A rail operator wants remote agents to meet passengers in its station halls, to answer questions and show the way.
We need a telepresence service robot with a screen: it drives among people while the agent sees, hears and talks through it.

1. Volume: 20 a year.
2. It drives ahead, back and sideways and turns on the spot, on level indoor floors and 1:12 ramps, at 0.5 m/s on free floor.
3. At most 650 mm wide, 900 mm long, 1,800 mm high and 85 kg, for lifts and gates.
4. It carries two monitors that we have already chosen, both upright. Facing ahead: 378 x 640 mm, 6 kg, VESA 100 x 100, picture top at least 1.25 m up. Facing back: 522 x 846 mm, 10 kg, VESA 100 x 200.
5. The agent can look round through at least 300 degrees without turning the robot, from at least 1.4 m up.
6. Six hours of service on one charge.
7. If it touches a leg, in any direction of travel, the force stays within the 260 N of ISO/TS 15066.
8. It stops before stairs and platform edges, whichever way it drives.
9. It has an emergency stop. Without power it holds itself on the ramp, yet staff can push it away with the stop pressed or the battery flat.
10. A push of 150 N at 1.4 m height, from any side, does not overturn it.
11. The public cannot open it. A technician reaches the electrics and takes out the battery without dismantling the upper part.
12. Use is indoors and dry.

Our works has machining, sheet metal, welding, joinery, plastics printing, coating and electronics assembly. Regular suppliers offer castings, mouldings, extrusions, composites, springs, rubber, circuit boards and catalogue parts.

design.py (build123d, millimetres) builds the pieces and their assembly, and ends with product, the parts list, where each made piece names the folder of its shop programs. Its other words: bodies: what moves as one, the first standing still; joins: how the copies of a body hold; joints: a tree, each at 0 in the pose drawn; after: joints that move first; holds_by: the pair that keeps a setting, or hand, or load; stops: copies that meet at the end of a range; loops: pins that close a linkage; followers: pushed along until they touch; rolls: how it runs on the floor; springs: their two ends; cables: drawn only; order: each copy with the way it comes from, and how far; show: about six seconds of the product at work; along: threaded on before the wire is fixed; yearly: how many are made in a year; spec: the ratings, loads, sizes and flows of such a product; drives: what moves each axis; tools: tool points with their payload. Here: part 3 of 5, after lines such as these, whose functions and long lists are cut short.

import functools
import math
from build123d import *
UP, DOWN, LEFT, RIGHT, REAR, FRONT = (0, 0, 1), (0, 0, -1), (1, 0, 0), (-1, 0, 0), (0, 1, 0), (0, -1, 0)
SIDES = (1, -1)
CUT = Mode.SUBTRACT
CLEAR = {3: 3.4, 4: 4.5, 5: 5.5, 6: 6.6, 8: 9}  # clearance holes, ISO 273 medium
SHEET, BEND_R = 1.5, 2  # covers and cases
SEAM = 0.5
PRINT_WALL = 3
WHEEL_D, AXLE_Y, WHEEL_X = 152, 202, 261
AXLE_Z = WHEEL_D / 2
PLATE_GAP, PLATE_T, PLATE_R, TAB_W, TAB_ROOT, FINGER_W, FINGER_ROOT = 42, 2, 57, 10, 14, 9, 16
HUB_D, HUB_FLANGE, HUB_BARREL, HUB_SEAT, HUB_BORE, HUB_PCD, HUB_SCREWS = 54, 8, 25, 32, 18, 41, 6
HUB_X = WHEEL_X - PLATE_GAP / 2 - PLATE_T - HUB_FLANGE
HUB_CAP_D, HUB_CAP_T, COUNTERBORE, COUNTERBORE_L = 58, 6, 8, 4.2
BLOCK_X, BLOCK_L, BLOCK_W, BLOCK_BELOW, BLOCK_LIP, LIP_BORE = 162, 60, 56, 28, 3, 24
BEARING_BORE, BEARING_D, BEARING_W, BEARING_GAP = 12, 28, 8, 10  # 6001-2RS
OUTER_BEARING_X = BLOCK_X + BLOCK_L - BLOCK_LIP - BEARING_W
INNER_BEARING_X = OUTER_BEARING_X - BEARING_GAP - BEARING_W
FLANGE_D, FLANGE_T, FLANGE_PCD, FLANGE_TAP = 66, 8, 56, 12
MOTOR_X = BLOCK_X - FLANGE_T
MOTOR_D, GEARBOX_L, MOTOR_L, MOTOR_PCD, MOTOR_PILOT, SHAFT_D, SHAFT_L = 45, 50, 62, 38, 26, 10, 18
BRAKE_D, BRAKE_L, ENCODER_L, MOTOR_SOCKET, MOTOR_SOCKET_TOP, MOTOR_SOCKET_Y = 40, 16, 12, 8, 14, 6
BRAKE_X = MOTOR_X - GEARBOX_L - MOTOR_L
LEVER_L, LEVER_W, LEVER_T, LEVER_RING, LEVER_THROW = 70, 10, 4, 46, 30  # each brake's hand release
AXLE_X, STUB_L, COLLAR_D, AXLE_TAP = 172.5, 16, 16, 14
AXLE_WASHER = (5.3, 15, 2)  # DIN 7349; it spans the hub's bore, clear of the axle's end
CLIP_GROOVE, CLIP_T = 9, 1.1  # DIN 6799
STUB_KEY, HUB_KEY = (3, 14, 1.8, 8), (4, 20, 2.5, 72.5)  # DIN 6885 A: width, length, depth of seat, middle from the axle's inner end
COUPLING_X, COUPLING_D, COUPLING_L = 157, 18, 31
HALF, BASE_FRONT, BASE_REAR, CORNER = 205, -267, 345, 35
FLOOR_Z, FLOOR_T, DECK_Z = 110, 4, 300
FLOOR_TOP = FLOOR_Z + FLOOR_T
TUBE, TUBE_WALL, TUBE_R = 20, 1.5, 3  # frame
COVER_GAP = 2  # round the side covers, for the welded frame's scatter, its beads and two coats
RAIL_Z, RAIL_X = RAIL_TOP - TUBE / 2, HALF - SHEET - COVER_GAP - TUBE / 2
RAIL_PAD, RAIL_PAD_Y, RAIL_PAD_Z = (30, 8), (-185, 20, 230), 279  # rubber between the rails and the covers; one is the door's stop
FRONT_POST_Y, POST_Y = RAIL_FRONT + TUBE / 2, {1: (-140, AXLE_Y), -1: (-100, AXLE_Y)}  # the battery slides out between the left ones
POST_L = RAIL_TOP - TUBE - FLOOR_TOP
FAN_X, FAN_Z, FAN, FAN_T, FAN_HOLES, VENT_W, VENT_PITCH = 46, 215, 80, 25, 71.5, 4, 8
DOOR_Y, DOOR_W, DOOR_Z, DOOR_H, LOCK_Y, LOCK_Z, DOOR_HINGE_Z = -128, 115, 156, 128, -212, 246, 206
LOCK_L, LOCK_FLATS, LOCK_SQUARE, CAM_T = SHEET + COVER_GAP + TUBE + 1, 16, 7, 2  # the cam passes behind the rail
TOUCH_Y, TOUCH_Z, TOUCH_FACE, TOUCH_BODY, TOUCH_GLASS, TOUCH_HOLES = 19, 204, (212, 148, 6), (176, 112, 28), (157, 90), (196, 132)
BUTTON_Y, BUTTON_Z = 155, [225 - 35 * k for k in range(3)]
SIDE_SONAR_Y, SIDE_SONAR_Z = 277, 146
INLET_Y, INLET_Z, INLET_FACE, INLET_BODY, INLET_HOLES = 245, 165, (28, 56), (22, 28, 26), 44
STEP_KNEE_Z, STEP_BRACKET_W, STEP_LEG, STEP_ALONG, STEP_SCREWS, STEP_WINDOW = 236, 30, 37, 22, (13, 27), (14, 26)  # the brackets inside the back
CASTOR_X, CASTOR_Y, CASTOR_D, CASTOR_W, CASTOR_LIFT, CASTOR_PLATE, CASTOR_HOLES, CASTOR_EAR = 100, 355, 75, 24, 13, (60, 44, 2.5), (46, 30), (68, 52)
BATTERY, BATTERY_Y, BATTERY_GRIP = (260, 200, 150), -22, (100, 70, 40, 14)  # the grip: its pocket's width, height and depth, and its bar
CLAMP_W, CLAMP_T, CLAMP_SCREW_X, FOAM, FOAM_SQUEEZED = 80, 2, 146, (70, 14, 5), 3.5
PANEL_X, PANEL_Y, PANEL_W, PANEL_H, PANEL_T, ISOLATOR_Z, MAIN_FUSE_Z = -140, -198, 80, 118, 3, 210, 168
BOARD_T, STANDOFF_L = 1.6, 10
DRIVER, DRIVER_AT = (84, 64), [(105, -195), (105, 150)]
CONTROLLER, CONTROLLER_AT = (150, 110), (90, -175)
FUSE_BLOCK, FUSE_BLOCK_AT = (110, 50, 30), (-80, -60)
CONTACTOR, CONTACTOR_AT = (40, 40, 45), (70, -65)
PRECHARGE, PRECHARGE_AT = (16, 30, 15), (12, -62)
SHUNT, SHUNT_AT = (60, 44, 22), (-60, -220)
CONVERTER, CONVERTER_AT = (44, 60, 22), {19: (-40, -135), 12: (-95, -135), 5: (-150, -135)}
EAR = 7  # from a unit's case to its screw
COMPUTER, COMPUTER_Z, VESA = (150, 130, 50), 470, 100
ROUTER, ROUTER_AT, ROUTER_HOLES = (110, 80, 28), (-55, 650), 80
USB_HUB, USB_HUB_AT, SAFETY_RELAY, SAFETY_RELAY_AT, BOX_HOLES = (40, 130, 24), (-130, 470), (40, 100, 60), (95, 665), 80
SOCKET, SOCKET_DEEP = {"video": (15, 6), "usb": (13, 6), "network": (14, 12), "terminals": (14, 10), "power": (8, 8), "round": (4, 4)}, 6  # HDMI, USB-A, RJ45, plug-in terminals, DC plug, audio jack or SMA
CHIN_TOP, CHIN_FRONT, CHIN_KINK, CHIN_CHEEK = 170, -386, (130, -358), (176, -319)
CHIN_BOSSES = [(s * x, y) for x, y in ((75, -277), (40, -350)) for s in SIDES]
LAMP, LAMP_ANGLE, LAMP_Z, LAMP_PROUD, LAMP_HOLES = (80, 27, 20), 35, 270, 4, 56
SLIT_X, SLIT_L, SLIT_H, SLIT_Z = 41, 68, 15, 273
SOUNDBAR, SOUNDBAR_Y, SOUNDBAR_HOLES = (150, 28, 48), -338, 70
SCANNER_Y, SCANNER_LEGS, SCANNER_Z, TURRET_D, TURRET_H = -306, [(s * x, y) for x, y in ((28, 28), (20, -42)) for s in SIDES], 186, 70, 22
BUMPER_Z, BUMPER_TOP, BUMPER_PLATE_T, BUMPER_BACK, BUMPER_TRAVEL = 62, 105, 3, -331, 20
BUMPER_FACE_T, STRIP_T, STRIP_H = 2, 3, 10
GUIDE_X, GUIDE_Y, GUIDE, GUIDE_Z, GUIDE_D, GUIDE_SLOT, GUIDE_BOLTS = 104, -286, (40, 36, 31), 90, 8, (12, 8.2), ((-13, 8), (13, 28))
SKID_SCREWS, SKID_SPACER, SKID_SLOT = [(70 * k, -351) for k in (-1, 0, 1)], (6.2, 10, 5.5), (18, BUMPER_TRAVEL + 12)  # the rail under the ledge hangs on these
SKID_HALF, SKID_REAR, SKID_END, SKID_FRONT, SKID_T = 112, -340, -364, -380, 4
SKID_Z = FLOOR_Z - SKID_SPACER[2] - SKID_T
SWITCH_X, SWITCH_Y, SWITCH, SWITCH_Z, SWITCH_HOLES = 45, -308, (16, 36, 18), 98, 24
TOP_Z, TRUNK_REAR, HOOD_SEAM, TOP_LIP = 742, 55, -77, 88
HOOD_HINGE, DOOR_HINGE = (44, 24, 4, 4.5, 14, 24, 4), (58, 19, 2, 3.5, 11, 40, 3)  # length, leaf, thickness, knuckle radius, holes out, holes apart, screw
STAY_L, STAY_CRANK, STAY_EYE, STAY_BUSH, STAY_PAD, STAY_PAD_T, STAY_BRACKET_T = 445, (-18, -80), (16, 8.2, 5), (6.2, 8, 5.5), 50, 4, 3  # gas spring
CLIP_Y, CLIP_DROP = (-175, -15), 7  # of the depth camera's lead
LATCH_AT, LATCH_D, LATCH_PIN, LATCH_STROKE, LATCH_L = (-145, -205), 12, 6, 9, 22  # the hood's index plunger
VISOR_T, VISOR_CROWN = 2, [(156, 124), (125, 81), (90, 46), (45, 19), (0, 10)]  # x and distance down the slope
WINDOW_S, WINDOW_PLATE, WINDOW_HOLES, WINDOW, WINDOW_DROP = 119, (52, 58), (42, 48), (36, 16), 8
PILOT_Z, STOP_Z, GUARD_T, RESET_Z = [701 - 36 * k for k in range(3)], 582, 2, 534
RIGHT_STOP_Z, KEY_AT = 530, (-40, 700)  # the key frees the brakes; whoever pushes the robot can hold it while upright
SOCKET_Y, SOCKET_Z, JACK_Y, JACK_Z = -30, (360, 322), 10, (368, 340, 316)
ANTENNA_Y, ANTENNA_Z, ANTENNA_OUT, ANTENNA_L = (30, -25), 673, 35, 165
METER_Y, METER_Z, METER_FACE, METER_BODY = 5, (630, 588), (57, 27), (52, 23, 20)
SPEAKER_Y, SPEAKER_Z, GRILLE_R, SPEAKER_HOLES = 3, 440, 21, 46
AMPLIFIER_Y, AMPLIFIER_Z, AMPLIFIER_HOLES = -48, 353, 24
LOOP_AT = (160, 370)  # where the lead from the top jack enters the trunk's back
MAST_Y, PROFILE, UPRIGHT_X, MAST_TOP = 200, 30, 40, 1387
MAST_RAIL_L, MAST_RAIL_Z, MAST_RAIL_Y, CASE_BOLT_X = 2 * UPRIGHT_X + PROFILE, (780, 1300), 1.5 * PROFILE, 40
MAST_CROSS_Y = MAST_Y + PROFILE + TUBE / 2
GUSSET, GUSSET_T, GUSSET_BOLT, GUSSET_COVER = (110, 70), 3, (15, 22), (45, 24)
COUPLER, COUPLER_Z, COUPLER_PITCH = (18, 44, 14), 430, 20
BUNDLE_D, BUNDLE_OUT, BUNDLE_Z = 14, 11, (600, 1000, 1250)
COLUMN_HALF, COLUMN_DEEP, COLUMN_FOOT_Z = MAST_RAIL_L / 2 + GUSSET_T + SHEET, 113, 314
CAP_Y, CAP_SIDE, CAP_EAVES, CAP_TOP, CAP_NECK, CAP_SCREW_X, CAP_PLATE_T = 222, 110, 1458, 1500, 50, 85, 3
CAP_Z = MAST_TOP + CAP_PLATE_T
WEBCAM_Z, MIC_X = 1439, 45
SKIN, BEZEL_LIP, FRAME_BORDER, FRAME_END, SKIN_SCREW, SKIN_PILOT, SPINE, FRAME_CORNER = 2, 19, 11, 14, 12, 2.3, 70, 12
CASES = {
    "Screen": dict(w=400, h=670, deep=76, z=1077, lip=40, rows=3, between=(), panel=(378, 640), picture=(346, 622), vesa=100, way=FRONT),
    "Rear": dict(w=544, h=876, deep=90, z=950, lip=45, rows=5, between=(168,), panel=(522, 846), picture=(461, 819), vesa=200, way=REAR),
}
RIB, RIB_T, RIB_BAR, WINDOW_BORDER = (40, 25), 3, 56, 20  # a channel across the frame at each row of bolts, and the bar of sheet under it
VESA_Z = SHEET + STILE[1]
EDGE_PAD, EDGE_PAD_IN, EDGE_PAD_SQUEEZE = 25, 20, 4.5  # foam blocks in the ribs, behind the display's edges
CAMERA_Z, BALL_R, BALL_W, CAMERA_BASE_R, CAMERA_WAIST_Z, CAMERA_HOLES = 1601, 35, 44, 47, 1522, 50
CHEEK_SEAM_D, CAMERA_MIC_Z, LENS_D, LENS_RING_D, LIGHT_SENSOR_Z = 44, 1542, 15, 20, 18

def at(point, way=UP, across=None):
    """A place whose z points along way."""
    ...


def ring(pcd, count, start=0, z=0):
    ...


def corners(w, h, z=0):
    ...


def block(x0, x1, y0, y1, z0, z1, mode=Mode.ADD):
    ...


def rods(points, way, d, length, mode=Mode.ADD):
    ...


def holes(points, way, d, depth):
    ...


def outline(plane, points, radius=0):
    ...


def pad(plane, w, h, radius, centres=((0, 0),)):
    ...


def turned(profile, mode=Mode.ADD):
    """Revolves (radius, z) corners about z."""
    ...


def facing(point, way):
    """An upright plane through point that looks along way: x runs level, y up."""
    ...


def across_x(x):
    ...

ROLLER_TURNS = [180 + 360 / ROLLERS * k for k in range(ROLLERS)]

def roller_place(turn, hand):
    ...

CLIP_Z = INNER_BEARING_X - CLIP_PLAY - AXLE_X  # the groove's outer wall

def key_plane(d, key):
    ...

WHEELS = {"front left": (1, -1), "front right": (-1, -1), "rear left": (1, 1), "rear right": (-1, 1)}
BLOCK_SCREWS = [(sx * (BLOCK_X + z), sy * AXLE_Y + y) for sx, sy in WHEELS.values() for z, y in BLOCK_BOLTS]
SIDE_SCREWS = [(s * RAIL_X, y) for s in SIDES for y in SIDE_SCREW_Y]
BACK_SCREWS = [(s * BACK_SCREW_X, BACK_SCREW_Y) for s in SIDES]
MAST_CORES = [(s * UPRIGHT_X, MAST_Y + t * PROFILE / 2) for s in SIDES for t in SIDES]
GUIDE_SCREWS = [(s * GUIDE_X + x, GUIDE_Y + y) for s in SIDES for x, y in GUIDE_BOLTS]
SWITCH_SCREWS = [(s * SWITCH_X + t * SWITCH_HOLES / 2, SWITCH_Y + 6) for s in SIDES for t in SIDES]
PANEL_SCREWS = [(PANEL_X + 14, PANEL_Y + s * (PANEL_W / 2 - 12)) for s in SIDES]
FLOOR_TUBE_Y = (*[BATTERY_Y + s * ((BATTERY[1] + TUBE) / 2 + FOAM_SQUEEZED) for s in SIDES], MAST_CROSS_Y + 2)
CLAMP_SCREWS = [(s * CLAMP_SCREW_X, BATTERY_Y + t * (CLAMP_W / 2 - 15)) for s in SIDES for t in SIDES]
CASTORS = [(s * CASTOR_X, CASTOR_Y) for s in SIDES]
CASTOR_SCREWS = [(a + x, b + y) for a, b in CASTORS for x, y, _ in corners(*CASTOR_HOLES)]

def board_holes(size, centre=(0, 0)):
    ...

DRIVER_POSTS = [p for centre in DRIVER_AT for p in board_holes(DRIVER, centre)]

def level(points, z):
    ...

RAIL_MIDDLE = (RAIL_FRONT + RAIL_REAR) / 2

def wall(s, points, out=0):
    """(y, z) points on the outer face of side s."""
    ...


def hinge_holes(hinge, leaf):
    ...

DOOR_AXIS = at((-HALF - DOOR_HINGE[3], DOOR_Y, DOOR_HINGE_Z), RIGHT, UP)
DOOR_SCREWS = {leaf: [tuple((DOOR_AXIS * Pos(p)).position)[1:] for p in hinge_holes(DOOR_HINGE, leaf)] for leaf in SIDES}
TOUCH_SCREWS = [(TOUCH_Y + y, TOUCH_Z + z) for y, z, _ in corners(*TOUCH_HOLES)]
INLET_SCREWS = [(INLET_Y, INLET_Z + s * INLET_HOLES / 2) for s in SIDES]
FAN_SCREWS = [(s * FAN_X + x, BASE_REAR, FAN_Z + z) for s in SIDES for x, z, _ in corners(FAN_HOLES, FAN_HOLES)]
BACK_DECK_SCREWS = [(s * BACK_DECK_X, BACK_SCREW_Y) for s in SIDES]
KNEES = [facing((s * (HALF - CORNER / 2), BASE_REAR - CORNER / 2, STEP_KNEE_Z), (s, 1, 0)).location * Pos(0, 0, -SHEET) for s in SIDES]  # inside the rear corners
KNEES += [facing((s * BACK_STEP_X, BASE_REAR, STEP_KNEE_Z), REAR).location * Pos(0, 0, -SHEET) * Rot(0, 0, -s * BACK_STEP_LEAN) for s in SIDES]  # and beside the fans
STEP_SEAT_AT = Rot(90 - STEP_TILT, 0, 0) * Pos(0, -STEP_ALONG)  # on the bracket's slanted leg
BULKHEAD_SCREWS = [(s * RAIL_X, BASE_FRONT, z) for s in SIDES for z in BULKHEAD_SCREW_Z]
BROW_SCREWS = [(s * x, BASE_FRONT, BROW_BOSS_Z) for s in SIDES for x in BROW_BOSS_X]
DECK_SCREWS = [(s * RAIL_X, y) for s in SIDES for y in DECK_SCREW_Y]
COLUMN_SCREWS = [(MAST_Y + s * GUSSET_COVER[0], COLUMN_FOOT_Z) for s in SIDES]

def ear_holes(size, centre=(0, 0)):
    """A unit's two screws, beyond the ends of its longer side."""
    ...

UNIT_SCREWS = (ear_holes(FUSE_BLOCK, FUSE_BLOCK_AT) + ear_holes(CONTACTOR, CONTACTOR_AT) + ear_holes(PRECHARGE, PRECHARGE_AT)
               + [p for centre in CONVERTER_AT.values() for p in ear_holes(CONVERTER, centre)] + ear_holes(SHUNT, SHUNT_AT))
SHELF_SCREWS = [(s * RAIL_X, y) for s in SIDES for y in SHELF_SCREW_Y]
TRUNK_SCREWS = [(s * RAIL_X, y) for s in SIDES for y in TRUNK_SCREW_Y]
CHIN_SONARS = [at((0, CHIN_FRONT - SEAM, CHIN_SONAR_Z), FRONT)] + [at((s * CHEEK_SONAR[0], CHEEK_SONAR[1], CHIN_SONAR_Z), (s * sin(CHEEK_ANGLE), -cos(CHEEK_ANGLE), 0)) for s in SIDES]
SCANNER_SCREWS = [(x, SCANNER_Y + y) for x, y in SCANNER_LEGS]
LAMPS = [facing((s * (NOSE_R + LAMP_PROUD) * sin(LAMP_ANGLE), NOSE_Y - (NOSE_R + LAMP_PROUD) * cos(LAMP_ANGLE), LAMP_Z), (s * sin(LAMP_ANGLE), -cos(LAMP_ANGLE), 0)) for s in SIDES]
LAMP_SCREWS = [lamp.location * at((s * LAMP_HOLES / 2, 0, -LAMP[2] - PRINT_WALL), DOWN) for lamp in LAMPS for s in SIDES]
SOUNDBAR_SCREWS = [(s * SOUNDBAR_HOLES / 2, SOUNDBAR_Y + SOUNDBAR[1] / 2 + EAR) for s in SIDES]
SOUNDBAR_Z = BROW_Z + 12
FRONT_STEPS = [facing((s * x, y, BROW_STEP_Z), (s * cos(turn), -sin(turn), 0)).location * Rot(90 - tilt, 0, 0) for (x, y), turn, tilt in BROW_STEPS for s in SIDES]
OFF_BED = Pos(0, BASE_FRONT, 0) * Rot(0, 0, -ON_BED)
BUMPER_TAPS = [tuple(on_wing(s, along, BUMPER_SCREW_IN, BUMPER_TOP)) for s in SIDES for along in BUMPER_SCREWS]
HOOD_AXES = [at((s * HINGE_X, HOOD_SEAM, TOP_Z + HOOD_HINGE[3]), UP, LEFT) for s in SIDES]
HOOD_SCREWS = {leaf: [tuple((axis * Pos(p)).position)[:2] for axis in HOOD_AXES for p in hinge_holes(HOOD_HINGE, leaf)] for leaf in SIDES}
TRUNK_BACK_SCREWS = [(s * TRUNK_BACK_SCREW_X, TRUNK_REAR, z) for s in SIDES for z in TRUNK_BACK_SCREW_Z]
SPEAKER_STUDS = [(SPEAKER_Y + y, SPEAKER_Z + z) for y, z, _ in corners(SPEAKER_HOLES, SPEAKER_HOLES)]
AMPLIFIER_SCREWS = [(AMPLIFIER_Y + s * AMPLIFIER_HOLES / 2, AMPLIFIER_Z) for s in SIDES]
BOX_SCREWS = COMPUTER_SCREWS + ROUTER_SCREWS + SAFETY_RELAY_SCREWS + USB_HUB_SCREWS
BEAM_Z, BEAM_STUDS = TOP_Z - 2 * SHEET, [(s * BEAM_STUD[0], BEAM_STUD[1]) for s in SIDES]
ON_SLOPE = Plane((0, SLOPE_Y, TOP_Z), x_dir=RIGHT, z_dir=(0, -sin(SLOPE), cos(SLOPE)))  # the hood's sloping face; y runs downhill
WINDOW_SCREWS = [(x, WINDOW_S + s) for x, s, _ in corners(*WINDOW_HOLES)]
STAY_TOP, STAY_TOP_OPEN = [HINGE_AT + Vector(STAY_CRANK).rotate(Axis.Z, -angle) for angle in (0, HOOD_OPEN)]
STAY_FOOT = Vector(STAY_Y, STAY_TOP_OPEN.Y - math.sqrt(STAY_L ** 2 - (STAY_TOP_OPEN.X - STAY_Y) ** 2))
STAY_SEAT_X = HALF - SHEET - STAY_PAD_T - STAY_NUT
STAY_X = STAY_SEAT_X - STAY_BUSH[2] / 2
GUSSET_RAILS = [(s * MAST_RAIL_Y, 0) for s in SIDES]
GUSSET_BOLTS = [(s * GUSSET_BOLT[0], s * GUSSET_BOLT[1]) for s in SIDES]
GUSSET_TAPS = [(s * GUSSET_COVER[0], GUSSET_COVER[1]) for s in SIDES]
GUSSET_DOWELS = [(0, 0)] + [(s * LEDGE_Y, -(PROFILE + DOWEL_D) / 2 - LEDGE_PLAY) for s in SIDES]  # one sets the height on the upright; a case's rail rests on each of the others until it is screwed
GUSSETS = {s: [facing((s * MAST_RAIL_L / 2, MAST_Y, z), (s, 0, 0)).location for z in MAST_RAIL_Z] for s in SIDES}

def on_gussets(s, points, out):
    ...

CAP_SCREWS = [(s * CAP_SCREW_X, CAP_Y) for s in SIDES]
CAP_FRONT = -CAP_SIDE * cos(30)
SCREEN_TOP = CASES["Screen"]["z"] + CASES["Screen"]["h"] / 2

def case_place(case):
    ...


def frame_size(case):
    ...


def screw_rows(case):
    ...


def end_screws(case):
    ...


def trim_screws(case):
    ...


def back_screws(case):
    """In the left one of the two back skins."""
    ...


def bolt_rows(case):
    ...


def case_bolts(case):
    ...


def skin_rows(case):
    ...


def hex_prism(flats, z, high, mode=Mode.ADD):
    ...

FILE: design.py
def make_fan():
    with BuildPart() as part:
        extrude(pad(Plane.XY, FAN, FAN, 5), FAN_T)
        holes([(0, 0, 0)], UP, FAN - 4, FAN_T)
        rods([(0, 0, 3)], UP, 32, FAN_T - 3)
        block(-FAN / 2, FAN / 2, -2, 2, FAN_T - 2, FAN_T)
        with Locations(*[Rot(0, 0, 360 * k / 7) * Pos(24, 0, 12) * Rot(40, 0, 0) for k in range(7)]):
            Box(22, 18, 1.2)
        holes(corners(FAN_HOLES, FAN_HOLES), UP, 4.4, FAN_T)
    return part.part


def make_head_lamp():
    with BuildPart() as part:
        extrude(pad(Plane.XY, *LAMP[:2], 6), -LAMP[2])
        extrude(pad(Plane.XY, LAMP[0] - 8, LAMP[1] - 7, 8), -5, mode=CUT)
        holes([(s * LAMP_HOLES / 2, 0, -LAMP[2]) for s in SIDES], UP, 3, 8)
    return part.part


def make_head_lamp_lens():
    with BuildPart() as part:
        extrude(pad(Plane.XY.offset(-5), LAMP[0] - 8, LAMP[1] - 7, 8), 2)
        with Locations(*[(x, 0, -3) for x in (-24, 0, 24)]):
            Cone(9.5, 4, 3.5, align=(Align.CENTER, Align.CENTER, Align.MIN))
    return part.part


def make_soundbar():
    w, deep, h = SOUNDBAR
    with BuildPart() as part:
        block(-w / 2, w / 2, -deep / 2, deep / 2, 0, h)
        holes([(s * SLIT_X, -deep / 2, h / 2) for s in SIDES], REAR, h - 8, 3)
        for x, y in SOUNDBAR_SCREWS:
            block(x - EAR, x + EAR, deep / 2, deep / 2 + 2 * EAR, 0, 3)
        holes([(x, y - SOUNDBAR_Y, 0) for x, y in SOUNDBAR_SCREWS], UP, 4, 3)
    return part.part


SCANNER_DECK, SCANNER_NOSE = 8, SCANNER_LEGS[-1][1]


def make_scanner():
    with BuildPart() as part:
        extrude(pad(Plane.XY, TURRET_D, TURRET_D, 10), SCANNER_DECK)
        extrude(pad(Plane.XY, 48, 38, 16, [(0, SCANNER_NOSE)]), SCANNER_DECK)
        rods([(0, SCANNER_NOSE - 5, SCANNER_DECK)], UP, 20, 4)
        rods(level(SCANNER_LEGS, 0), DOWN, 6, SCANNER_Z - CHIN_TOP)
        holes(level(SCANNER_LEGS, CHIN_TOP - SCANNER_Z), UP, 3, 8)
        holes([(0, 0, SCANNER_DECK)], DOWN, 30.05, 6)
    return part.part


def make_scanner_motor():
    with BuildPart() as part:
        rods([(0, SCANNER_NOSE - 3, 0)], DOWN, 32, 14)
    return part.part


def make_scanner_turret():
    r, low = TURRET_D / 2, SCANNER_DECK + 1
    with BuildPart() as part:
        turned([(0, 2), (15, 2), (15, low), (r, low), (r, low + 6), (r - 2, low + TURRET_H), (0, low + TURRET_H)])
        holes([(s * 12, -r, low + 13) for s in SIDES], REAR, 10, 8)
    return part.part


def make_depth_camera():
    with BuildPart() as part:
        extrude(pad(Plane.XY, *WINDOW_PLATE, 4), -16)
        extrude(pad(Plane.XY, WINDOW[0] - 1, WINDOW[1] - 1, 2, [(0, WINDOW_DROP)]), SHEET + VISOR_T)
        holes(corners(*WINDOW_HOLES), DOWN, 3, 9)
    return part.part


def make_bumper_switch():
    w, length, h = SWITCH
    with BuildPart() as part:
        block(-w / 2, w / 2, 0, length, -h, 0)
        block(-w, w, 1, 11, -3, 0)
        holes([(s * SWITCH_HOLES / 2, 6, 0) for s in SIDES], DOWN, CLEAR[3], 3)
        holes([(0, 0, SWITCH_Z - FLOOR_Z)], REAR, 5.1, 8 + BUMPER_TRAVEL + 1)
    return part.part


def make_switch_plunger():
    with BuildPart() as part:
        rods([(0, 8, SWITCH_Z - FLOOR_Z)], FRONT, 5, SWITCH_Y - BUMPER_BACK + 8)
    return part.part


def hinge_leaf(hinge, leaf, stop=0):
    """About the pin along x. The fixed leaf (1) has the outer knuckles, the pin and any stop lugs; the moving one (-1) the middle knuckle."""
    length, wide, t, r, _, _, screw = hinge
    middle = length / 6
    with BuildPart() as part:
        block(-length / 2, length / 2, leaf * (r + SEAM), leaf * wide, -r, t - r)
        for a, b in ((-length / 2, -middle), (middle, length / 2)) if leaf > 0 else ((0.1 - middle, middle - 0.1),):
            rods([(a, 0, 0)], LEFT, 2 * r - 0.2, b - a)
            block(a, b, 0, leaf * (r + SEAM), -r + 0.1, t - r)
            if stop:
                lug = [Vector(y, z).rotate(Axis.Z, -stop) for y, z in ((0, t - r), (-r - 2.5, t - r), (-r - 2.5, t - r + 1.5), (0, t - r + 2.5))]
                extrude(outline(across_x(a), lug), b - a, dir=LEFT)
        rods([(-middle, 0, 0)], LEFT, r if leaf > 0 else r + 0.05, 2 * middle, Mode.ADD if leaf > 0 else CUT)
        holes(hinge_holes(hinge, leaf), UP, CLEAR[screw], t)
    return part.part


STAY_TUBE, STAY_ROD, STAY_GUIDE, STAY_PISTON = (19, 24, 239), 8, 8, 6  # the tube: across, and its ends from its eye


def stay_eye(neck):
    """Round a pin along x, with a neck along z."""
    across, bore, wide = STAY_EYE
    rods([(-wide / 2, 0, 0)], LEFT, across, wide)
    block(-wide / 2, wide / 2, -STAY_ROD / 2, STAY_ROD / 2, 0, neck)
    holes([(-wide / 2, 0, 0)], LEFT, bore, wide)


def make_gas_spring_tube():
    d, start, end = STAY_TUBE
    with BuildPart() as part:
        turned([(0, start), (d / 2, start), (d / 2, end), (STAY_ROD / 2 + 0.05, end), (STAY_ROD / 2 + 0.05, end - STAY_GUIDE), (d / 2 - 1.5, end - STAY_GUIDE), (d / 2 - 1.5, start + 4), (0, start + 4)])
        stay_eye(start)
    return part.part


def make_gas_spring_rod():
    piston = STAY_L - STAY_TUBE[2] + STAY_GUIDE
    with BuildPart() as part:
        rods([(0, 0, STAY_EYE[0])], UP, STAY_ROD, piston - STAY_EYE[0])
        rods([(0, 0, piston)], UP, STAY_TUBE[0] - 3.1, STAY_PISTON)
        stay_eye(STAY_EYE[0])
    return part.part


def make_cable_clip():
    with BuildPart() as part:
        extrude(pad(Plane.XY, 20, 20, 2), 2)
        block(-4, 4, -4, 4, 0, CLIP_DROP + 4)
        holes([(0, -4, CLIP_DROP)], REAR, 4.2, 8)
    return part.part


def make_bundle_clip():
    with BuildPart() as part:
        extrude(pad(Plane.XY, 20, 20, 2), 2)
        block(-4, 4, -4, 4, 0, BUNDLE_OUT)
        rods([(0, -4, BUNDLE_OUT)], REAR, BUNDLE_D + 3, 8)
        holes([(0, -4, BUNDLE_OUT)], REAR, BUNDLE_D, 8)
        block(-1, 1, -4, 4, BUNDLE_OUT, BUNDLE_OUT + BUNDLE_D, CUT)
    return part.part


LATCH_HEX, LATCH_NECK, LATCH_KNOB = 5, 24, (25, 18)


def make_hood_latch():
    """The index plunger's body; its hexagon lies under the shelf, and its neck brings the knob below the frame's tubes, into view from the door."""
    with BuildPart() as part:
        rods([(0, 0, -LATCH_NECK)], UP, LATCH_D, LATCH_NECK + LATCH_L)
        hex_prism(14, -LATCH_HEX, LATCH_HEX)
        holes([(0, 0, -LATCH_NECK)], UP, LATCH_PIN + 0.05, LATCH_NECK + LATCH_L)
    return part.part


def make_latch_pin():
    r, tip, knob, foot = LATCH_PIN / 2, LATCH_L + LATCH_STROKE, LATCH_KNOB[0] / 2, -LATCH_NECK - LATCH_KNOB[1]
    with BuildPart() as part:
        turned([(0, tip), (r - 1, tip), (r, tip - 1), (r, -LATCH_NECK), (7, -LATCH_NECK), (7, foot + 8), (knob, foot + 5), (knob, foot + 2), (knob - 2, foot), (0, foot)])
    return part.part


CASTOR_DROP, CASTOR_AXLE = FLOOR_Z - CASTOR_LIFT - CASTOR_D / 2, 8


def make_castor_fork():
    t, inside = CASTOR_PLATE[2], CASTOR_W / 2 + 1
    with BuildPart() as part:
        extrude(pad(Plane.XY, *CASTOR_PLATE[:2], 4), -t)
        holes(corners(*CASTOR_HOLES), DOWN, CLEAR[5], t)
        for s in SIDES:
            extrude(outline(across_x(s * inside), [(-20, 0), (-10, -CASTOR_DROP - 10), (10, -CASTOR_DROP - 10), (20, 0)]), t, dir=(s, 0, 0))
        rods([(-inside - t - 2, 0, -CASTOR_DROP)], LEFT, CASTOR_AXLE, 2 * (inside + t + 2))
    return part.part


def make_castor_wheel():
    bore, r, half = CASTOR_AXLE / 2 + 0.1, CASTOR_D / 2, CASTOR_W / 2
    with BuildPart() as part:
        turned([(bore, -half - SEAM), (10, -half - SEAM), (10, -half), (r - 3, -half), (r, 4 - half), (r, half - 4), (r - 3, half), (10, half), (10, half + SEAM), (bore, half + SEAM)])
    return part.part


def make_lock_barrel():
    with BuildPart() as part:
        turned([(6.05, 4), (10, 4), (12, 2), (12, 0), (9.5, 0), (9.5, -LOCK_L), (6.05, -LOCK_L)])
        for s in SIDES:
            block(s * LOCK_FLATS / 2, s * LOCK_FLATS, -LOCK_FLATS, LOCK_FLATS, 0, -LOCK_L, CUT)
    return part.part


def make_lock_plug():
    with BuildPart() as part:
        turned([(0, 5), (7, 5), (7, 4), (6, 4), (6, -LOCK_L - 0.2), (0, -LOCK_L - 0.2)])
        block(-0.8, 0.8, -4, 4, 5, -10, CUT)
        block(-LOCK_SQUARE / 2, LOCK_SQUARE / 2, -LOCK_SQUARE / 2, LOCK_SQUARE / 2, -LOCK_L, -LOCK_L - CAM_T)
        holes([(0, 0, -LOCK_L - CAM_T)], UP, 4, 8)
    return part.part


def make_lock_cam():
    reach = RAIL_Z - LOCK_Z
    with BuildPart() as part:
        extrude(pad(Plane.XY, 16, reach + 12, 8, [(0, reach / 2 - 2)]), -CAM_T)
        Box(LOCK_SQUARE + 0.1, LOCK_SQUARE + 0.1, 4, mode=CUT)
    return part.part


BATTERY_POSTS = {"plus": (-75, 120), "minus": (70, 120), "data": (75, 80)}  # on its left end, with the grip


def make_battery():
    with BuildPart() as part:
        extrude(pad(Plane.XY, *BATTERY[:2], 8), BATTERY[2])
        fillet(part.faces().sort_by(Axis.Z)[-1].edges(), 4)
        rods([(BATTERY[0] / 2, y, z) for y, z in BATTERY_POSTS.values()], LEFT, 18, 14)
        wide, tall, deep, bar = BATTERY_GRIP
        extrude(pad(across_x(BATTERY[0] / 2), wide, tall, 10, [(0, BATTERY[2] / 2)]), -deep, mode=CUT)
        rods([(BATTERY[0] / 2 - bar / 2 - 1, -wide / 2, BATTERY[2] / 2)], REAR, bar, wide)
    return part.part


def make_pad(length, wide, thick):
    with BuildPart() as part:
        block(-length / 2, length / 2, -wide / 2, wide / 2, 0, thick)
    return part.part


def eared_case(size):
    """A case with a screw ear at each end of its longer side."""
    extrude(pad(Plane.XY, *size[:2], 2), size[2])
    extrude(pad(Plane.XY, 2 * EAR + 2, 2 * EAR + 2, 3, ear_holes(size)), 3)
    holes(level(ear_holes(size), 0), UP, CLEAR[4], 3)


FUSE_WAYS, FUSE_ROW, FUSE_STUD_X, CONTACTOR_STUDS = [-35 + 10 * k for k in range(8)], 19, 48, 22


def make_fuse_block():
    with BuildPart() as part:
        eared_case(FUSE_BLOCK)
        extrude(pad(Plane.XY.offset(FUSE_BLOCK[2]), 5, 19, 1, [(x, 0) for x in FUSE_WAYS]), 9)
        rods([(x, s * FUSE_ROW, FUSE_BLOCK[2]) for x in FUSE_WAYS for s in SIDES], UP, 7, 2)
        rods([(s * FUSE_STUD_X, 0, FUSE_BLOCK[2]) for s in SIDES], UP, 11, 2)
    return part.part


def make_contactor():
    with BuildPart() as part:
        eared_case(CONTACTOR)
        rods(corners(CONTACTOR_STUDS, CONTACTOR_STUDS, CONTACTOR[2]), UP, 12, 2)
    return part.part


def make_precharge_resistor():
    with BuildPart() as part:
        eared_case(PRECHARGE)
    return part.part


def make_shunt_regulator():
    with BuildPart() as part:
        eared_case(SHUNT)
    return part.part


def make_converter():
    with BuildPart() as part:
        eared_case(CONVERTER)
        for x in range(-16, 17, 8):
            block(x - 2, x + 2, -18, 18, CONVERTER[2] - 6, CONVERTER[2], CUT)
    return part.part


# Sockets by name: their kind, their mouth and the way that it looks. On these boxes z points off the wall, and y up
DISPLAY_BOX, DISPLAY_SLAB, DISPLAY_BOSS, DISPLAY_PLUG_X, DISPLAY_PLUG_Z = (240, 290), 22, 6, 9, 36

PORTS = {
    "Computer": {
        **{name: (kind, (x, -COMPUTER[1] / 2, z), FRONT) for name, kind, x, z in (("power", "power", -55, 33), ("Screen", "video", 15, 15), ("Rear", "video", -15, 15), ("camera", "network", 0, 33))},
        **{name: (kind, (x, COMPUTER[1] / 2, z), REAR) for name, kind, x, z in (("hub", "usb", -55, 33), ("router", "network", -25, 14), ("depth camera", "usb", 0, 33))},
        **{f"socket {k + 1}": ("usb", (COMPUTER[0] / 2, y, 33), LEFT) for k, y in enumerate((-40, -20))},
        **{name: ("round", (COMPUTER[0] / 2, y, 15), LEFT) for name, y in (("jack 1", -55), ("jack 2", -43), ("loop", -10))}},
    "Router": {
        "power": ("power", (-40, -ROUTER[1] / 2, 14), FRONT), "computer": ("network", (30, -ROUTER[1] / 2, 14), FRONT),
        **{f"antenna {k + 1}": ("round", (-ROUTER[0] / 2, y, 14), RIGHT) for k, y in enumerate((23, 3))}},
    "USB hub": {
        "power": ("power", (0, -USB_HUB[1] / 2, 12), FRONT), "computer": ("usb", (0, USB_HUB[1] / 2, 12), REAR),
        **{name: ("usb", (0, 16 * (k - 3), USB_HUB[2]), UP) for k, name in enumerate(("touch panel", "amplifier", "microphone", "webcam", "battery", "scanner", "controller"))}},
    "Safety relay": {name: ("terminals", (x, -SAFETY_RELAY[1] / 2, z), FRONT) for name, x, z in (("stop", 10, 50), ("reset", 10, 25), ("controller", -10, 50), ("contactor", -10, 25))},
    "display": {kind: (kind, (s * DISPLAY_PLUG_X, -DISPLAY_BOX[1] / 2, DISPLAY_PLUG_Z), FRONT) for kind, s in (("video", 1), ("power", -1))},
    "Lead coupler": {end: ("video", (0, way[1] * COUPLER[1] / 2, COUPLER[2] / 2), way) for end, way in (("top", REAR), ("foot", FRONT))},
}


def sockets(name):
    for kind, mouth, way in PORTS[name].values():
        (w, h), plane = SOCKET[kind], Plane(mouth, x_dir=REAR if way[0] else LEFT, z_dir=way)
        if w == h:
            holes([mouth], -plane.z_dir, w, SOCKET_DEEP)
        else:
            extrude(pad(plane, w, h, 0.5), -SOCKET_DEEP, mode=CUT)


def make_computer():
    w, h, deep = COMPUTER
    with BuildPart() as part:
        extrude(pad(Plane.XY, w, h, 5), deep)
        for x in range(-60, 61, 10):
            block(x - 3, x + 3, -h / 2, h / 2, deep - 8, deep, CUT)
        holes(corners(VESA, VESA), UP, 4, 8)
        sockets("Computer")
    return part.part


ROUTER_TAPS, BOX_TAPS = [(s * ROUTER_HOLES / 2, 0, 0) for s in SIDES], [(0, s * BOX_HOLES / 2, 0) for s in SIDES]


def make_box(name, size, taps=()):
    with BuildPart() as part:
        extrude(pad(Plane.XY, *size[:2], 1), size[2])
        if taps:
            holes(taps, UP, 4, 8)
        sockets(name)
    return part.part


def display_face(case):
    return frame_size(case)[2] - SHEET - SEAM


def make_edge_pad(case):
    return make_pad(EDGE_PAD, EDGE_PAD, display_face(case) - DISPLAY_SLAB - SHEET - RIB_T + EDGE_PAD_SQUEEZE)


def make_display(case):
    (w, h), face, (pw, ph) = case["panel"], display_face(case), case["picture"]
    with BuildPart() as part:
        block(-w / 2, w / 2, -h / 2, h / 2, face - DISPLAY_SLAB, face)
        block(-pw / 2, pw / 2, -ph / 2, ph / 2, face - 1, face, CUT)
        extrude(pad(Plane.XY.offset(VESA_Z + DISPLAY_BOSS), *DISPLAY_BOX, 10), face - DISPLAY_SLAB - VESA_Z - DISPLAY_BOSS)
        rods(corners(VESA, case["vesa"], VESA_Z), UP, 14, DISPLAY_BOSS)
        holes(corners(VESA, case["vesa"], VESA_Z), UP, 4, 10)
        sockets("display")
    return part.part


def make_microphone():
    with BuildPart() as part:
        extrude(pad(Plane.XY, 14, 24, 3), 11)
        rods([(0, 0, 7)], FRONT, 7, 50)
        rods([(0, -45, 7)], FRONT, 12, 16)
    return part.part


def make_buffer():
    with BuildPart() as part:
        extrude(pad(Plane.XY, 22, 15, 3), 7)
        holes([(0, 0, 0)], UP, 7, 3)  # covers a screw's head
    return part.part


CAMERA_NECK = CAMERA_WAIST_Z - CAP_TOP


def make_camera_foot():
    with BuildPart() as part:
        turned([(0, 0), (42, 0), (42, 6), (CAMERA_BASE_R, 6), (CAMERA_BASE_R, 10), (40, 10), (40, CAMERA_NECK), (15, CAMERA_NECK), (15, CAMERA_NECK + 15), (0, CAMERA_NECK + 15)])
        holes([(s * CAMERA_HOLES / 2, 0, 0) for s in SIDES], UP, 4, 9)
    return part.part


def make_camera_body():
    """Turns on the foot; its two cheeks carry the ball."""
    centre = CAMERA_Z - CAP_TOP
    with BuildPart() as part:
        with BuildSketch(Plane.XZ):
            with BuildLine():
                Polyline((BALL_R + 1, centre), (CAMERA_BASE_R, CAMERA_NECK + 5), (CAMERA_BASE_R - 3, CAMERA_NECK), (15.05, CAMERA_NECK), (15.05, CAMERA_NECK + 16), (0, CAMERA_NECK + 16), (0, centre + BALL_R + 1))
                RadiusArc((0, centre + BALL_R + 1), (BALL_R + 1, centre), BALL_R + 1)
            make_face()
        revolve(axis=Axis.Z)
        holes([(-BALL_W / 2, 0, centre)], LEFT, 2 * BALL_R + 4, BALL_W)
        chin, cheek = centre - BALL_R, 29
        block(-BALL_W / 2, BALL_W / 2, -CAMERA_BASE_R, 0, chin, centre, CUT)
        with BuildSketch(across_x(0)):
            Polygon((-CAMERA_BASE_R, chin - 5), (-31, chin), (-24, chin + 5), (-20, centre), (-CAMERA_BASE_R, centre), align=None)
            with Locations((0, centre)):
                Circle(cheek, mode=CUT)
        extrude(amount=CAMERA_BASE_R, both=True, mode=CUT)
        holes([(-BALL_W / 2 - 6, 0, centre)], LEFT, 10.05, BALL_W + 12)
        for s in SIDES:  # the seam round each cheek's cover
            with BuildSketch(facing((s * (BALL_W / 2 + 5), 0, centre), (s, 0, 0))):
                Circle(CHEEK_SEAM_D / 2)
                Circle(CHEEK_SEAM_D / 2 - SEAM, mode=CUT)
            extrude(amount=CAMERA_BASE_R, mode=CUT)
        holes([(0, -CAMERA_BASE_R, CAMERA_MIC_Z - CAP_TOP)], REAR, 4, 6)
    return part.part


def make_camera_ball():
    half = BALL_W / 2 - SEAM
    with BuildPart() as part:
        Sphere(BALL_R, rotation=(0, 90, 0))
        block(-half, half, 1.5 - BALL_R, BALL_R, -BALL_R, BALL_R, Mode.INTERSECT)
        holes([(0, -BALL_R, 0)], REAR, LENS_D, 5)
        holes([(0, -BALL_R, 0)], REAR, LENS_RING_D, 3)
        holes([(0, -BALL_R, LIGHT_SENSOR_Z)], REAR, 4, 8)
        rods([(-BALL_W / 2 - 6, 0, 0)], LEFT, 10, BALL_W + 12)
    return part.part


# ---------------------------------------------------------------- where each copy stands
HERE = [Location()]
MODULES = {name: at((0, sy * AXLE_Y, AXLE_Z), (sx, 0, 0), UP) for name, (sx, sy) in WHEELS.items()}
HAND = {name: -sx * sy for name, (sx, sy) in WHEELS.items()}  # the top rollers point at the robot's middle
FLIP = Rot(180, 0, 0)
CASE_AT = {name: case_place(case) for name, case in CASES.items()}
SCANNER_AT, CAMERA_AT = Pos(0, SCANNER_Y, SCANNER_Z), Pos(0, CAP_Y, CAP_TOP)


def each_at(points, way=UP):
    return [at(p, way) for p in points]


def on_axles(x, places=HERE):
    return [module * Pos(0, 0, x) * place for module in MODULES.values() for place in places]


def on_rollers(places=HERE):
    return [MODULES[w] * Pos(0, 0, WHEEL_X) * roller_place(turn, HAND[w]) * place for w in WHEELS for turn in ROLLER_TURNS for place in places]


def wheel_plates(hand):
    return [MODULES[w] * Pos(0, 0, WHEEL_X) * side * Pos(0, 0, PLATE_GAP / 2) for w in WHEELS if HAND[w] == hand for side in (FLIP, Location())]


def on_wall(s, points, out=0):
    return [facing(p, (s, 0, 0)).location for p in wall(s, points, out)]


def behind(places, grip=SHEET):
    """For the nuts of these fittings and screws."""
    return [place * Pos(0, 0, -grip) * FLIP for place in places]


def raised(places, by):
    return [place * Pos(0, 0, by) for place in places]


PLACES = {
    # wheels and drives
    "Wheel plate left": wheel_plates(1),
    "Wheel plate right": wheel_plates(-1),
    "Roller pin": on_rollers(),
    "Roller tread": on_rollers(),
    "Hub": on_axles(HUB_X),
    "Wheel drum": on_axles(WHEEL_X),
    "Hub cap": on_axles(WHEEL_X + PLATE_GAP / 2 + PLATE_T),
    "Hub screw": on_axles(WHEEL_X + PLATE_GAP / 2 + PLATE_T + HUB_CAP_T - COUNTERBORE_L, each_at(ring(HUB_PCD, HUB_SCREWS))),
    "Axle washer": on_axles(HUB_X + HUB_SEAT),
    "Axle screw": on_axles(HUB_X + HUB_SEAT + AXLE_WASHER[2]),
    "Axle": on_axles(AXLE_X),
    "Hub key": on_axles(AXLE_X, [key_plane(BEARING_BORE, HUB_KEY).location]),
    "Coupling key": on_axles(AXLE_X, [key_plane(SHAFT_D, STUB_KEY).location]),
    "Bearing inner ring": on_axles(0, [Pos(0, 0, x) for x in (OUTER_BEARING_X, INNER_BEARING_X)]),
    "Bearing outer ring": on_axles(0, [Pos(0, 0, x) for x in (OUTER_BEARING_X, INNER_BEARING_X)]),
    "Bearing spacer": on_axles(INNER_BEARING_X + BEARING_W),
    "Axle clip": on_axles(AXLE_X + CLIP_Z - CLIP_T),
    "Coupling": on_axles(COUPLING_X),
    "Bearing block": on_axles(BLOCK_X),
    "Motor flange": on_axles(MOTOR_X),
    "Gearmotor": on_axles(MOTOR_X),
    "Gearmotor shaft": on_axles(MOTOR_X),
    "Motor brake": on_axles(BRAKE_X),
    "Brake lever": [at((sx * (BRAKE_X - BRAKE_L / 2), sy * AXLE_Y, AXLE_Z), LEFT, REAR) * Rot(0, 0, -LEVER_THROW / 2) for sx, sy in WHEELS.values()],
    "Encoder": on_axles(BRAKE_X - BRAKE_L),
    "Motor screw": on_axles(BLOCK_X - COUNTERBORE_L, each_at(ring(MOTOR_PCD, 4))),
    "Flange screw": on_axles(MOTOR_X, each_at(ring(FLANGE_PCD, 4, 45), DOWN)),
    "Block screw": each_at(level(BLOCK_SCREWS, FLOOR_TOP)),
    # chassis
    "Floor plate": HERE,
    "Top rail": [at((s * RAIL_X, RAIL_MIDDLE, RAIL_Z), REAR, UP) for s in SIDES],
    "Front post": [at((s * RAIL_X, FRONT_POST_Y, FLOOR_TOP + POST_L / 2), UP, FRONT) for s in SIDES],
    "Post": [Pos(s * RAIL_X, y, FLOOR_TOP + POST_L / 2) for s in SIDES for y in POST_Y[s]],
    "Cross tube": [at((0, y, RAIL_Z), LEFT, REAR) for y in (FRONT_POST_Y, MAST_CROSS_Y)],
    "Floor tube": [at((0, y, FLOOR_TOP + TUBE / 2), LEFT, UP) for y in FLOOR_TUBE_Y],
    "Floor grommet": each_at([(0, s * AXLE_Y, FLOOR_Z) for s in SIDES]),
    "Rail pad": [p for s in SIDES for p in on_wall(s, [(y, RAIL_PAD_Z) for y in RAIL_PAD_Y], -SHEET - COVER_GAP)],
    "Castor fork": each_at(level(CASTORS, FLOOR_Z)),
    "Castor wheel": each_at(level(CASTORS, FLOOR_Z - CASTOR_DROP), LEFT),
    "Castor screw": each_at(level(CASTOR_SCREWS, FLOOR_Z - CASTOR_PLATE[2]), DOWN),
    "Step sensor": FRONT_STEPS + [knee * STEP_SEAT_AT for knee in KNEES],
    "Step bracket": KNEES,
    "Step screw": [knee * Pos(0, y, SHEET) for knee in KNEES for y in STEP_SCREWS],
    # bumper
    "Bumper face": HERE,
    "Bumper plate": HERE,
    "Bumper strip": [Pos(0, 0, z) for z in (BUMPER_Z, BUMPER_TOP + BUMPER_PLATE_T - STRIP_H)],
    "Bumper screw": raised(each_at(BUMPER_TAPS, DOWN), BUMPER_FACE_T),
    "Bumper pin": each_at([(s * GUIDE_X, BUMPER_BACK, GUIDE_Z) for s in SIDES], REAR),
    "Bumper guide": [Pos(s * GUIDE_X, GUIDE_Y, FLOOR_Z) for s in SIDES],
    "Bumper rail": [Pos(0, 0, SKID_Z)],
    "Bumper spacer": each_at(level(SKID_SCREWS, SKID_Z + SKID_T)),
    "Bumper bolt": each_at(level(SKID_SCREWS, SKID_Z), DOWN),
    "Guide screw": each_at(level(GUIDE_SCREWS, FLOOR_Z - GUIDE[2]), DOWN),
    "Bumper clip": [at((s * GUIDE_X, GUIDE_Y + GUIDE[1], GUIDE_Z), REAR, UP) for s in SIDES],
    "Bumper switch": [Pos(s * SWITCH_X, SWITCH_Y, FLOOR_Z) for s in SIDES],
    "Switch screw": each_at(level(SWITCH_SCREWS, FLOOR_Z - 3), DOWN),
    # in the base
    "Battery": [Pos(0, BATTERY_Y, FLOOR_TOP)],
    "Battery clamp": [Pos(0, BATTERY_Y, FLOOR_TOP) * Rot(0, 0, turn) for turn in (0, 180)],
    "Clamp screw": each_at(level(CLAMP_SCREWS, FLOOR_TOP + CLAMP_T)),
    "Switch panel": HERE,
    "Panel screw": each_at(level(PANEL_SCREWS, FLOOR_TOP + PANEL_T + 0.8)),
    "Isolator": [facing((PANEL_X, PANEL_Y, ISOLATOR_Z), RIGHT).location],
    "Main fuse": [facing((PANEL_X, PANEL_Y, MAIN_FUSE_Z), RIGHT).location],
    "Standoff": each_at(level(DRIVER_POSTS, FLOOR_Z) + level(board_holes(CONTROLLER, CONTROLLER_AT), DECK_Z - SHEET)),
    "Driver board": [Pos(*centre, FLOOR_Z + STANDOFF_L) for centre in DRIVER_AT],
    "Controller board": [Pos(*CONTROLLER_AT, DECK_Z - SHEET + STANDOFF_L)],
    # nose
    "Bulkhead": HERE,
    "Bulkhead screw": each_at(BULKHEAD_SCREWS, FRONT),
    "Chin": [OFF_BED],
    "Chin screw": each_at(level(CHIN_BOSSES, FLOOR_Z), DOWN),
    "Corner sonar": CHIN_SONARS[1:],
    "Sonar": CHIN_SONARS[:1] + [p for s in SIDES for p in on_wall(s, [(SIDE_SONAR_Y, SIDE_SONAR_Z)])] + [at((0, BASE_REAR, SIDE_SONAR_Z), REAR)],
    "Scanner": [SCANNER_AT],
    "Scanner screw": each_at(level(SCANNER_SCREWS, CHIN_TOP - PRINT_WALL), DOWN),
    "Brow": [OFF_BED],
    "Brow screw": raised(each_at(BROW_SCREWS, REAR), SHEET),
    "Head lamp": [lamp.location for lamp in LAMPS],
    "Lamp screw": LAMP_SCREWS,
    "Soundbar": [Pos(0, SOUNDBAR_Y, SOUNDBAR_Z)],
    "Soundbar screw": each_at(level(SOUNDBAR_SCREWS, SOUNDBAR_Z + 3)),
    # base covers and their fittings
    "Base side left": HERE,
    "Base side right": HERE,
    "Base back": HERE,
    "Under screw": each_at(level(SIDE_SCREWS + BACK_SCREWS, FLOOR_Z), DOWN),
    "Touch panel": on_wall(-1, [(TOUCH_Y, TOUCH_Z)]),
    "Touch glass": on_wall(-1, [(TOUCH_Y, TOUCH_Z)], TOUCH_FACE[2] - 2),
    "Touch screw": on_wall(-1, TOUCH_SCREWS, TOUCH_FACE[2]),
    "Push button": on_wall(-1, [(BUTTON_Y, z) for z in BUTTON_Z]) + on_wall(1, [(0, RESET_Z)]),
    "Door": HERE,
    "Door hinge": [DOOR_AXIS],
    "Door screw": on_wall(-1, DOOR_SCREWS[1] + DOOR_SCREWS[-1], DOOR_HINGE[2]),
    "Lock barrel": on_wall(-1, [(LOCK_Y, LOCK_Z)]),
    "Lock cam": on_wall(-1, [(LOCK_Y, LOCK_Z)], -LOCK_L - 0.2),
    "Charge inlet": on_wall(1, [(INLET_Y, INLET_Z)]),
    "Inlet screw": on_wall(1, INLET_SCREWS, 3),
    "Fan": [facing((s * FAN_X, BASE_REAR - SHEET, FAN_Z), FRONT).location for s in SIDES],
    "Fan screw": each_at(FAN_SCREWS, REAR),
    "Deck": HERE,
    "Deck screw": each_at(level(DECK_SCREWS + BACK_DECK_SCREWS, DECK_Z)),
    # shelf
    "Shelf": HERE,
    "Shelf screw": each_at(level(SHELF_SCREWS[:1] + SHELF_SCREWS[3:], DECK_Z)),
    "Bracket screw": each_at(level(SHELF_SCREWS[1:3], DECK_Z + STAY_BRACKET_T)),
    "Fuse block": [Pos(*FUSE_BLOCK_AT, DECK_Z)],
    "Contactor": [Pos(*CONTACTOR_AT, DECK_Z)],
    "Precharge resistor": [Pos(*PRECHARGE_AT, DECK_Z)],
    "Shunt regulator": [Pos(*SHUNT_AT, DECK_Z)],
    "Hood latch": [Pos(*LATCH_AT, DECK_Z - SHEET)],
    "Latch nut": [Pos(*LATCH_AT, DECK_Z)],
    **{f"Converter {volts} V": [Pos(*centre, DECK_Z)] for volts, centre in CONVERTER_AT.items()},
    "Unit screw": each_at(level(UNIT_SCREWS, DECK_Z + 3)),
    # trunk
    "Trunk side left": HERE,
    "Trunk side right": HERE,
    "Trunk screw": each_at(level(TRUNK_SCREWS, DECK_Z + SHEET)),
    "Trunk back": HERE,
    "Trunk back screw": each_at(TRUNK_BACK_SCREWS + BOX_SCREWS, REAR),
    "Trunk grommet": [at((LOOP_AT[0], TRUNK_REAR, LOOP_AT[1]), FRONT)],
    "Computer": [facing((0, TRUNK_REAR - SHEET, COMPUTER_Z), FRONT).location],
    **{name: [facing((x, TRUNK_REAR - SHEET, z), FRONT).location] for name, (x, z) in (("Router", ROUTER_AT), ("USB hub", USB_HUB_AT), ("Safety relay", SAFETY_RELAY_AT))},
    "Hinge beam": HERE,
    "Beam stud": each_at(level(BEAM_STUDS, BEAM_Z + SHEET), DOWN),
    "Beam nut": each_at(level(BEAM_STUDS, BEAM_Z - SHEET), DOWN),
    "Pilot lamp": on_wall(1, [(0, z) for z in PILOT_Z]),
    **{f"{colour} lens": on_wall(1, [(0, z)]) for colour, z in zip(("Red", "Amber", "Green"), PILOT_Z)},
    "Stop guard": on_wall(1, [(0, STOP_Z)]) + on_wall(-1, [(0, RIGHT_STOP_Z)]),
    "Stop button": on_wall(1, [(0, STOP_Z)], GUARD_T) + on_wall(-1, [(0, RIGHT_STOP_Z)], GUARD_T),
    "Key switch": on_wall(1, [KEY_AT]),
    "Data socket": on_wall(1, [(SOCKET_Y, z) for z in SOCKET_Z]),
    "Lead boot": on_wall(1, [(JACK_Y, JACK_Z[0])]),
    "Jack": on_wall(1, [(JACK_Y, z) for z in JACK_Z[1:]]),
    "Antenna": on_wall(-1, [(y, ANTENNA_Z) for y in ANTENNA_Y]),
    "Meter": on_wall(-1, [(METER_Y, z) for z in METER_Z]),
    "Speaker": behind(on_wall(-1, [(SPEAKER_Y, SPEAKER_Z)])),
    "Speaker stud": behind(on_wall(-1, SPEAKER_STUDS), 0),
    "Speaker nut": behind(on_wall(-1, SPEAKER_STUDS), SHEET + 2),
    "Amplifier": behind(on_wall(-1, [(AMPLIFIER_Y, AMPLIFIER_Z)])),
    "Amplifier screw": on_wall(-1, AMPLIFIER_SCREWS),
    # hood
    "Hood wall": HERE,
    "Hood top": HERE,
    "Hood keeper": HERE,
    "Hood hinge": HOOD_AXES,
    "Hinge screw": each_at(level(HOOD_SCREWS[1] + HOOD_SCREWS[-1], TOP_Z + HOOD_HINGE[2])),
    "Visor": [ON_SLOPE.location],
    "Window plate": [ON_SLOPE.location * Pos(0, WINDOW_S, VISOR_T)],
    "Depth camera": [ON_SLOPE.location * Pos(0, WINDOW_S, -SHEET)],
    "Window screw": [ON_SLOPE.location * Pos(*p, 2 * VISOR_T) for p in WINDOW_SCREWS],
    "Cable clip": [Pos(0, y, TOP_Z - SHEET) * FLIP for y in CLIP_Y],
    "Stay pad": [facing((HALF - SHEET, STAY_TOP.X, STAY_TOP.Y), RIGHT).location],
    "Stay bracket": HERE,
    "Bracket stud": [at((STAY_SEAT_X + STAY_BRACKET_T, STAY_FOOT.X, STAY_FOOT.Y), RIGHT)],
    "Stay bush": each_at([(STAY_SEAT_X, p.X, p.Y) for p in (STAY_TOP, STAY_FOOT)], RIGHT),
    **{f"Gas spring {name}": [at((STAY_X, eye.X, eye.Y), (0, (other - eye).X, (other - eye).Y), LEFT)] for name, eye, other in (("tube", STAY_TOP, STAY_FOOT), ("rod", STAY_FOOT, STAY_TOP))},
    # mast
    "Upright": [Pos(s * UPRIGHT_X, MAST_Y, FLOOR_TOP) for s in SIDES],
    "Mast screw": each_at(level(MAST_CORES, FLOOR_Z), DOWN) + each_at(level(MAST_CORES, CAP_Z)),
    "Brace screw": each_at([(s * UPRIGHT_X, MAST_CROSS_Y - TUBE / 2 + TUBE_WALL, RAIL_Z) for s in SIDES], REAR),
    "Mast rail": [at((0, MAST_Y + s * MAST_RAIL_Y, z), LEFT, UP) for s in (-1, 1) for z in MAST_RAIL_Z],
    "Gusset": GUSSETS[1] + GUSSETS[-1],
    "Gusset screw": [p for s in SIDES for p in on_gussets(s, GUSSET_BOLTS, GUSSET_T)],
    "Gusset dowel": behind([p for s in SIDES for p in on_gussets(s, GUSSET_DOWELS, GUSSET_T)], 0),
    "Lead coupler": [facing((s * (UPRIGHT_X - PROFILE / 2), MAST_Y + k * COUPLER_PITCH, COUPLER_Z), (-s, 0, 0)).location for s in SIDES for k in (-1, 0, 1)],
    "Bundle clip": [facing((s * (UPRIGHT_X - PROFILE / 2), MAST_Y, z), (-s, 0, 0)).location for s in SIDES for z in BUNDLE_Z],
    "Rail screw": [p for s in SIDES for p in on_gussets(s, GUSSET_RAILS, GUSSET_T)],
    "Column cover left": HERE,
    "Column cover right": HERE,
    "Column screw": [p for s in SIDES for p in on_gussets(s, GUSSET_TAPS, GUSSET_T + SHEET) + each_at([(s * COLUMN_HALF, y, z) for y, z in COLUMN_SCREWS], (s, 0, 0))],
    "Cap plate": [Pos(0, CAP_Y, MAST_TOP)],
    "Cap grommet": [Pos(0, MAST_Y, MAST_TOP)],
    "Cap": [Pos(0, CAP_Y, CAP_Z)],
    "Cap screw": each_at(level(CAP_SCREWS, MAST_TOP), DOWN),
    "Webcam": [at((0, CAP_Y + CAP_FRONT, WEBCAM_Z), FRONT)],
    "Microphone": [Pos(MIC_X, 105, SCREEN_TOP)],
    "Camera foot": [CAMERA_AT],
    "Camera ball": [Pos(0, CAP_Y, CAMERA_Z)],
    "Camera screw": each_at([(s * CAMERA_HOLES / 2, CAP_Y, CAP_TOP - 4) for s in SIDES], DOWN),
    "Case bolt": [CASE_AT[name] * Pos(*p, SHEET + RIB_T) for name, case in CASES.items() for p in case_bolts(case)],
    "Display screw": [CASE_AT[name] * at(p, DOWN) for name, case in CASES.items() for p in corners(VESA, case["vesa"], VESA_Z - SHEET)],
    "Buffer": [CASE_AT["Rear"] * Pos(-CASES["Rear"]["between"][0], frame_size(CASES["Rear"])[1] - FRAME_CORNER, -SKIN) * FLIP, CASE_AT["Rear"] * at((255, -CASES["Rear"]["h"] / 2, 45), FRONT, LEFT)],
}

for name, case in CASES.items():
    (w, h, deep), place = frame_size(case), CASE_AT[name]
    sides = [place * at((s * w, 0, deep / 2), (s, 0, 0), (0, 0, -s)) for s in SIDES]
    ends = [place * at((0, s * h, deep / 2), (0, s, 0), LEFT) for s in SIDES]
    backs = [place * Rot(0, 0, turn) * Pos(0, 0, -SKIN) for turn in (0, 180)]
    PLACES |= {f"{name} frame": [place], f"{name} rib": [place * Pos(0, y, SHEET) for y in bolt_rows(case)], f"{name} bezel": [place], f"{name} display": [place], f"{name} glass": [place * Pos(0, 0, display_face(case) - 1)],
               f"{name} stile": [place], f"{name} pad": [place * Pos(s * (case["panel"][0] / 2 - EDGE_PAD_IN), y, SHEET + RIB_T) for y in bolt_rows(case) for s in SIDES],
               f"{name} side": sides, f"{name} end": ends, f"{name} back": backs, f"{name} trim": [place * Pos(0, 0, deep)],
               f"{name} skin screw": [p * Pos(x, y, SKIN) for p in sides for x in skin_rows(case) for y in screw_rows(case)] + [p * Pos(x, y, SKIN) for p in ends for x in end_screws(case) for y in skin_rows(case)]
               + [p * Pos(*q) * FLIP for p in backs for q in back_screws(case)] + [place * Pos(*q, deep + SKIN) for q in trim_screws(case)]}
for name, twin in {"Bumper spring": "Bumper pin", "Switch plunger": "Bumper switch", "Scanner motor": "Scanner", "Scanner turret": "Scanner", "Head lamp lens": "Head lamp", "Door hinge leaf": "Door hinge",
                   "Lock plug": "Lock barrel", "Meter window": "Meter", "Hood hinge leaf": "Hood hinge", "Camera body": "Camera foot", "Pad stud": "Stay pad", "Latch pin": "Hood latch"}.items():
    PLACES[name] = PLACES[twin]
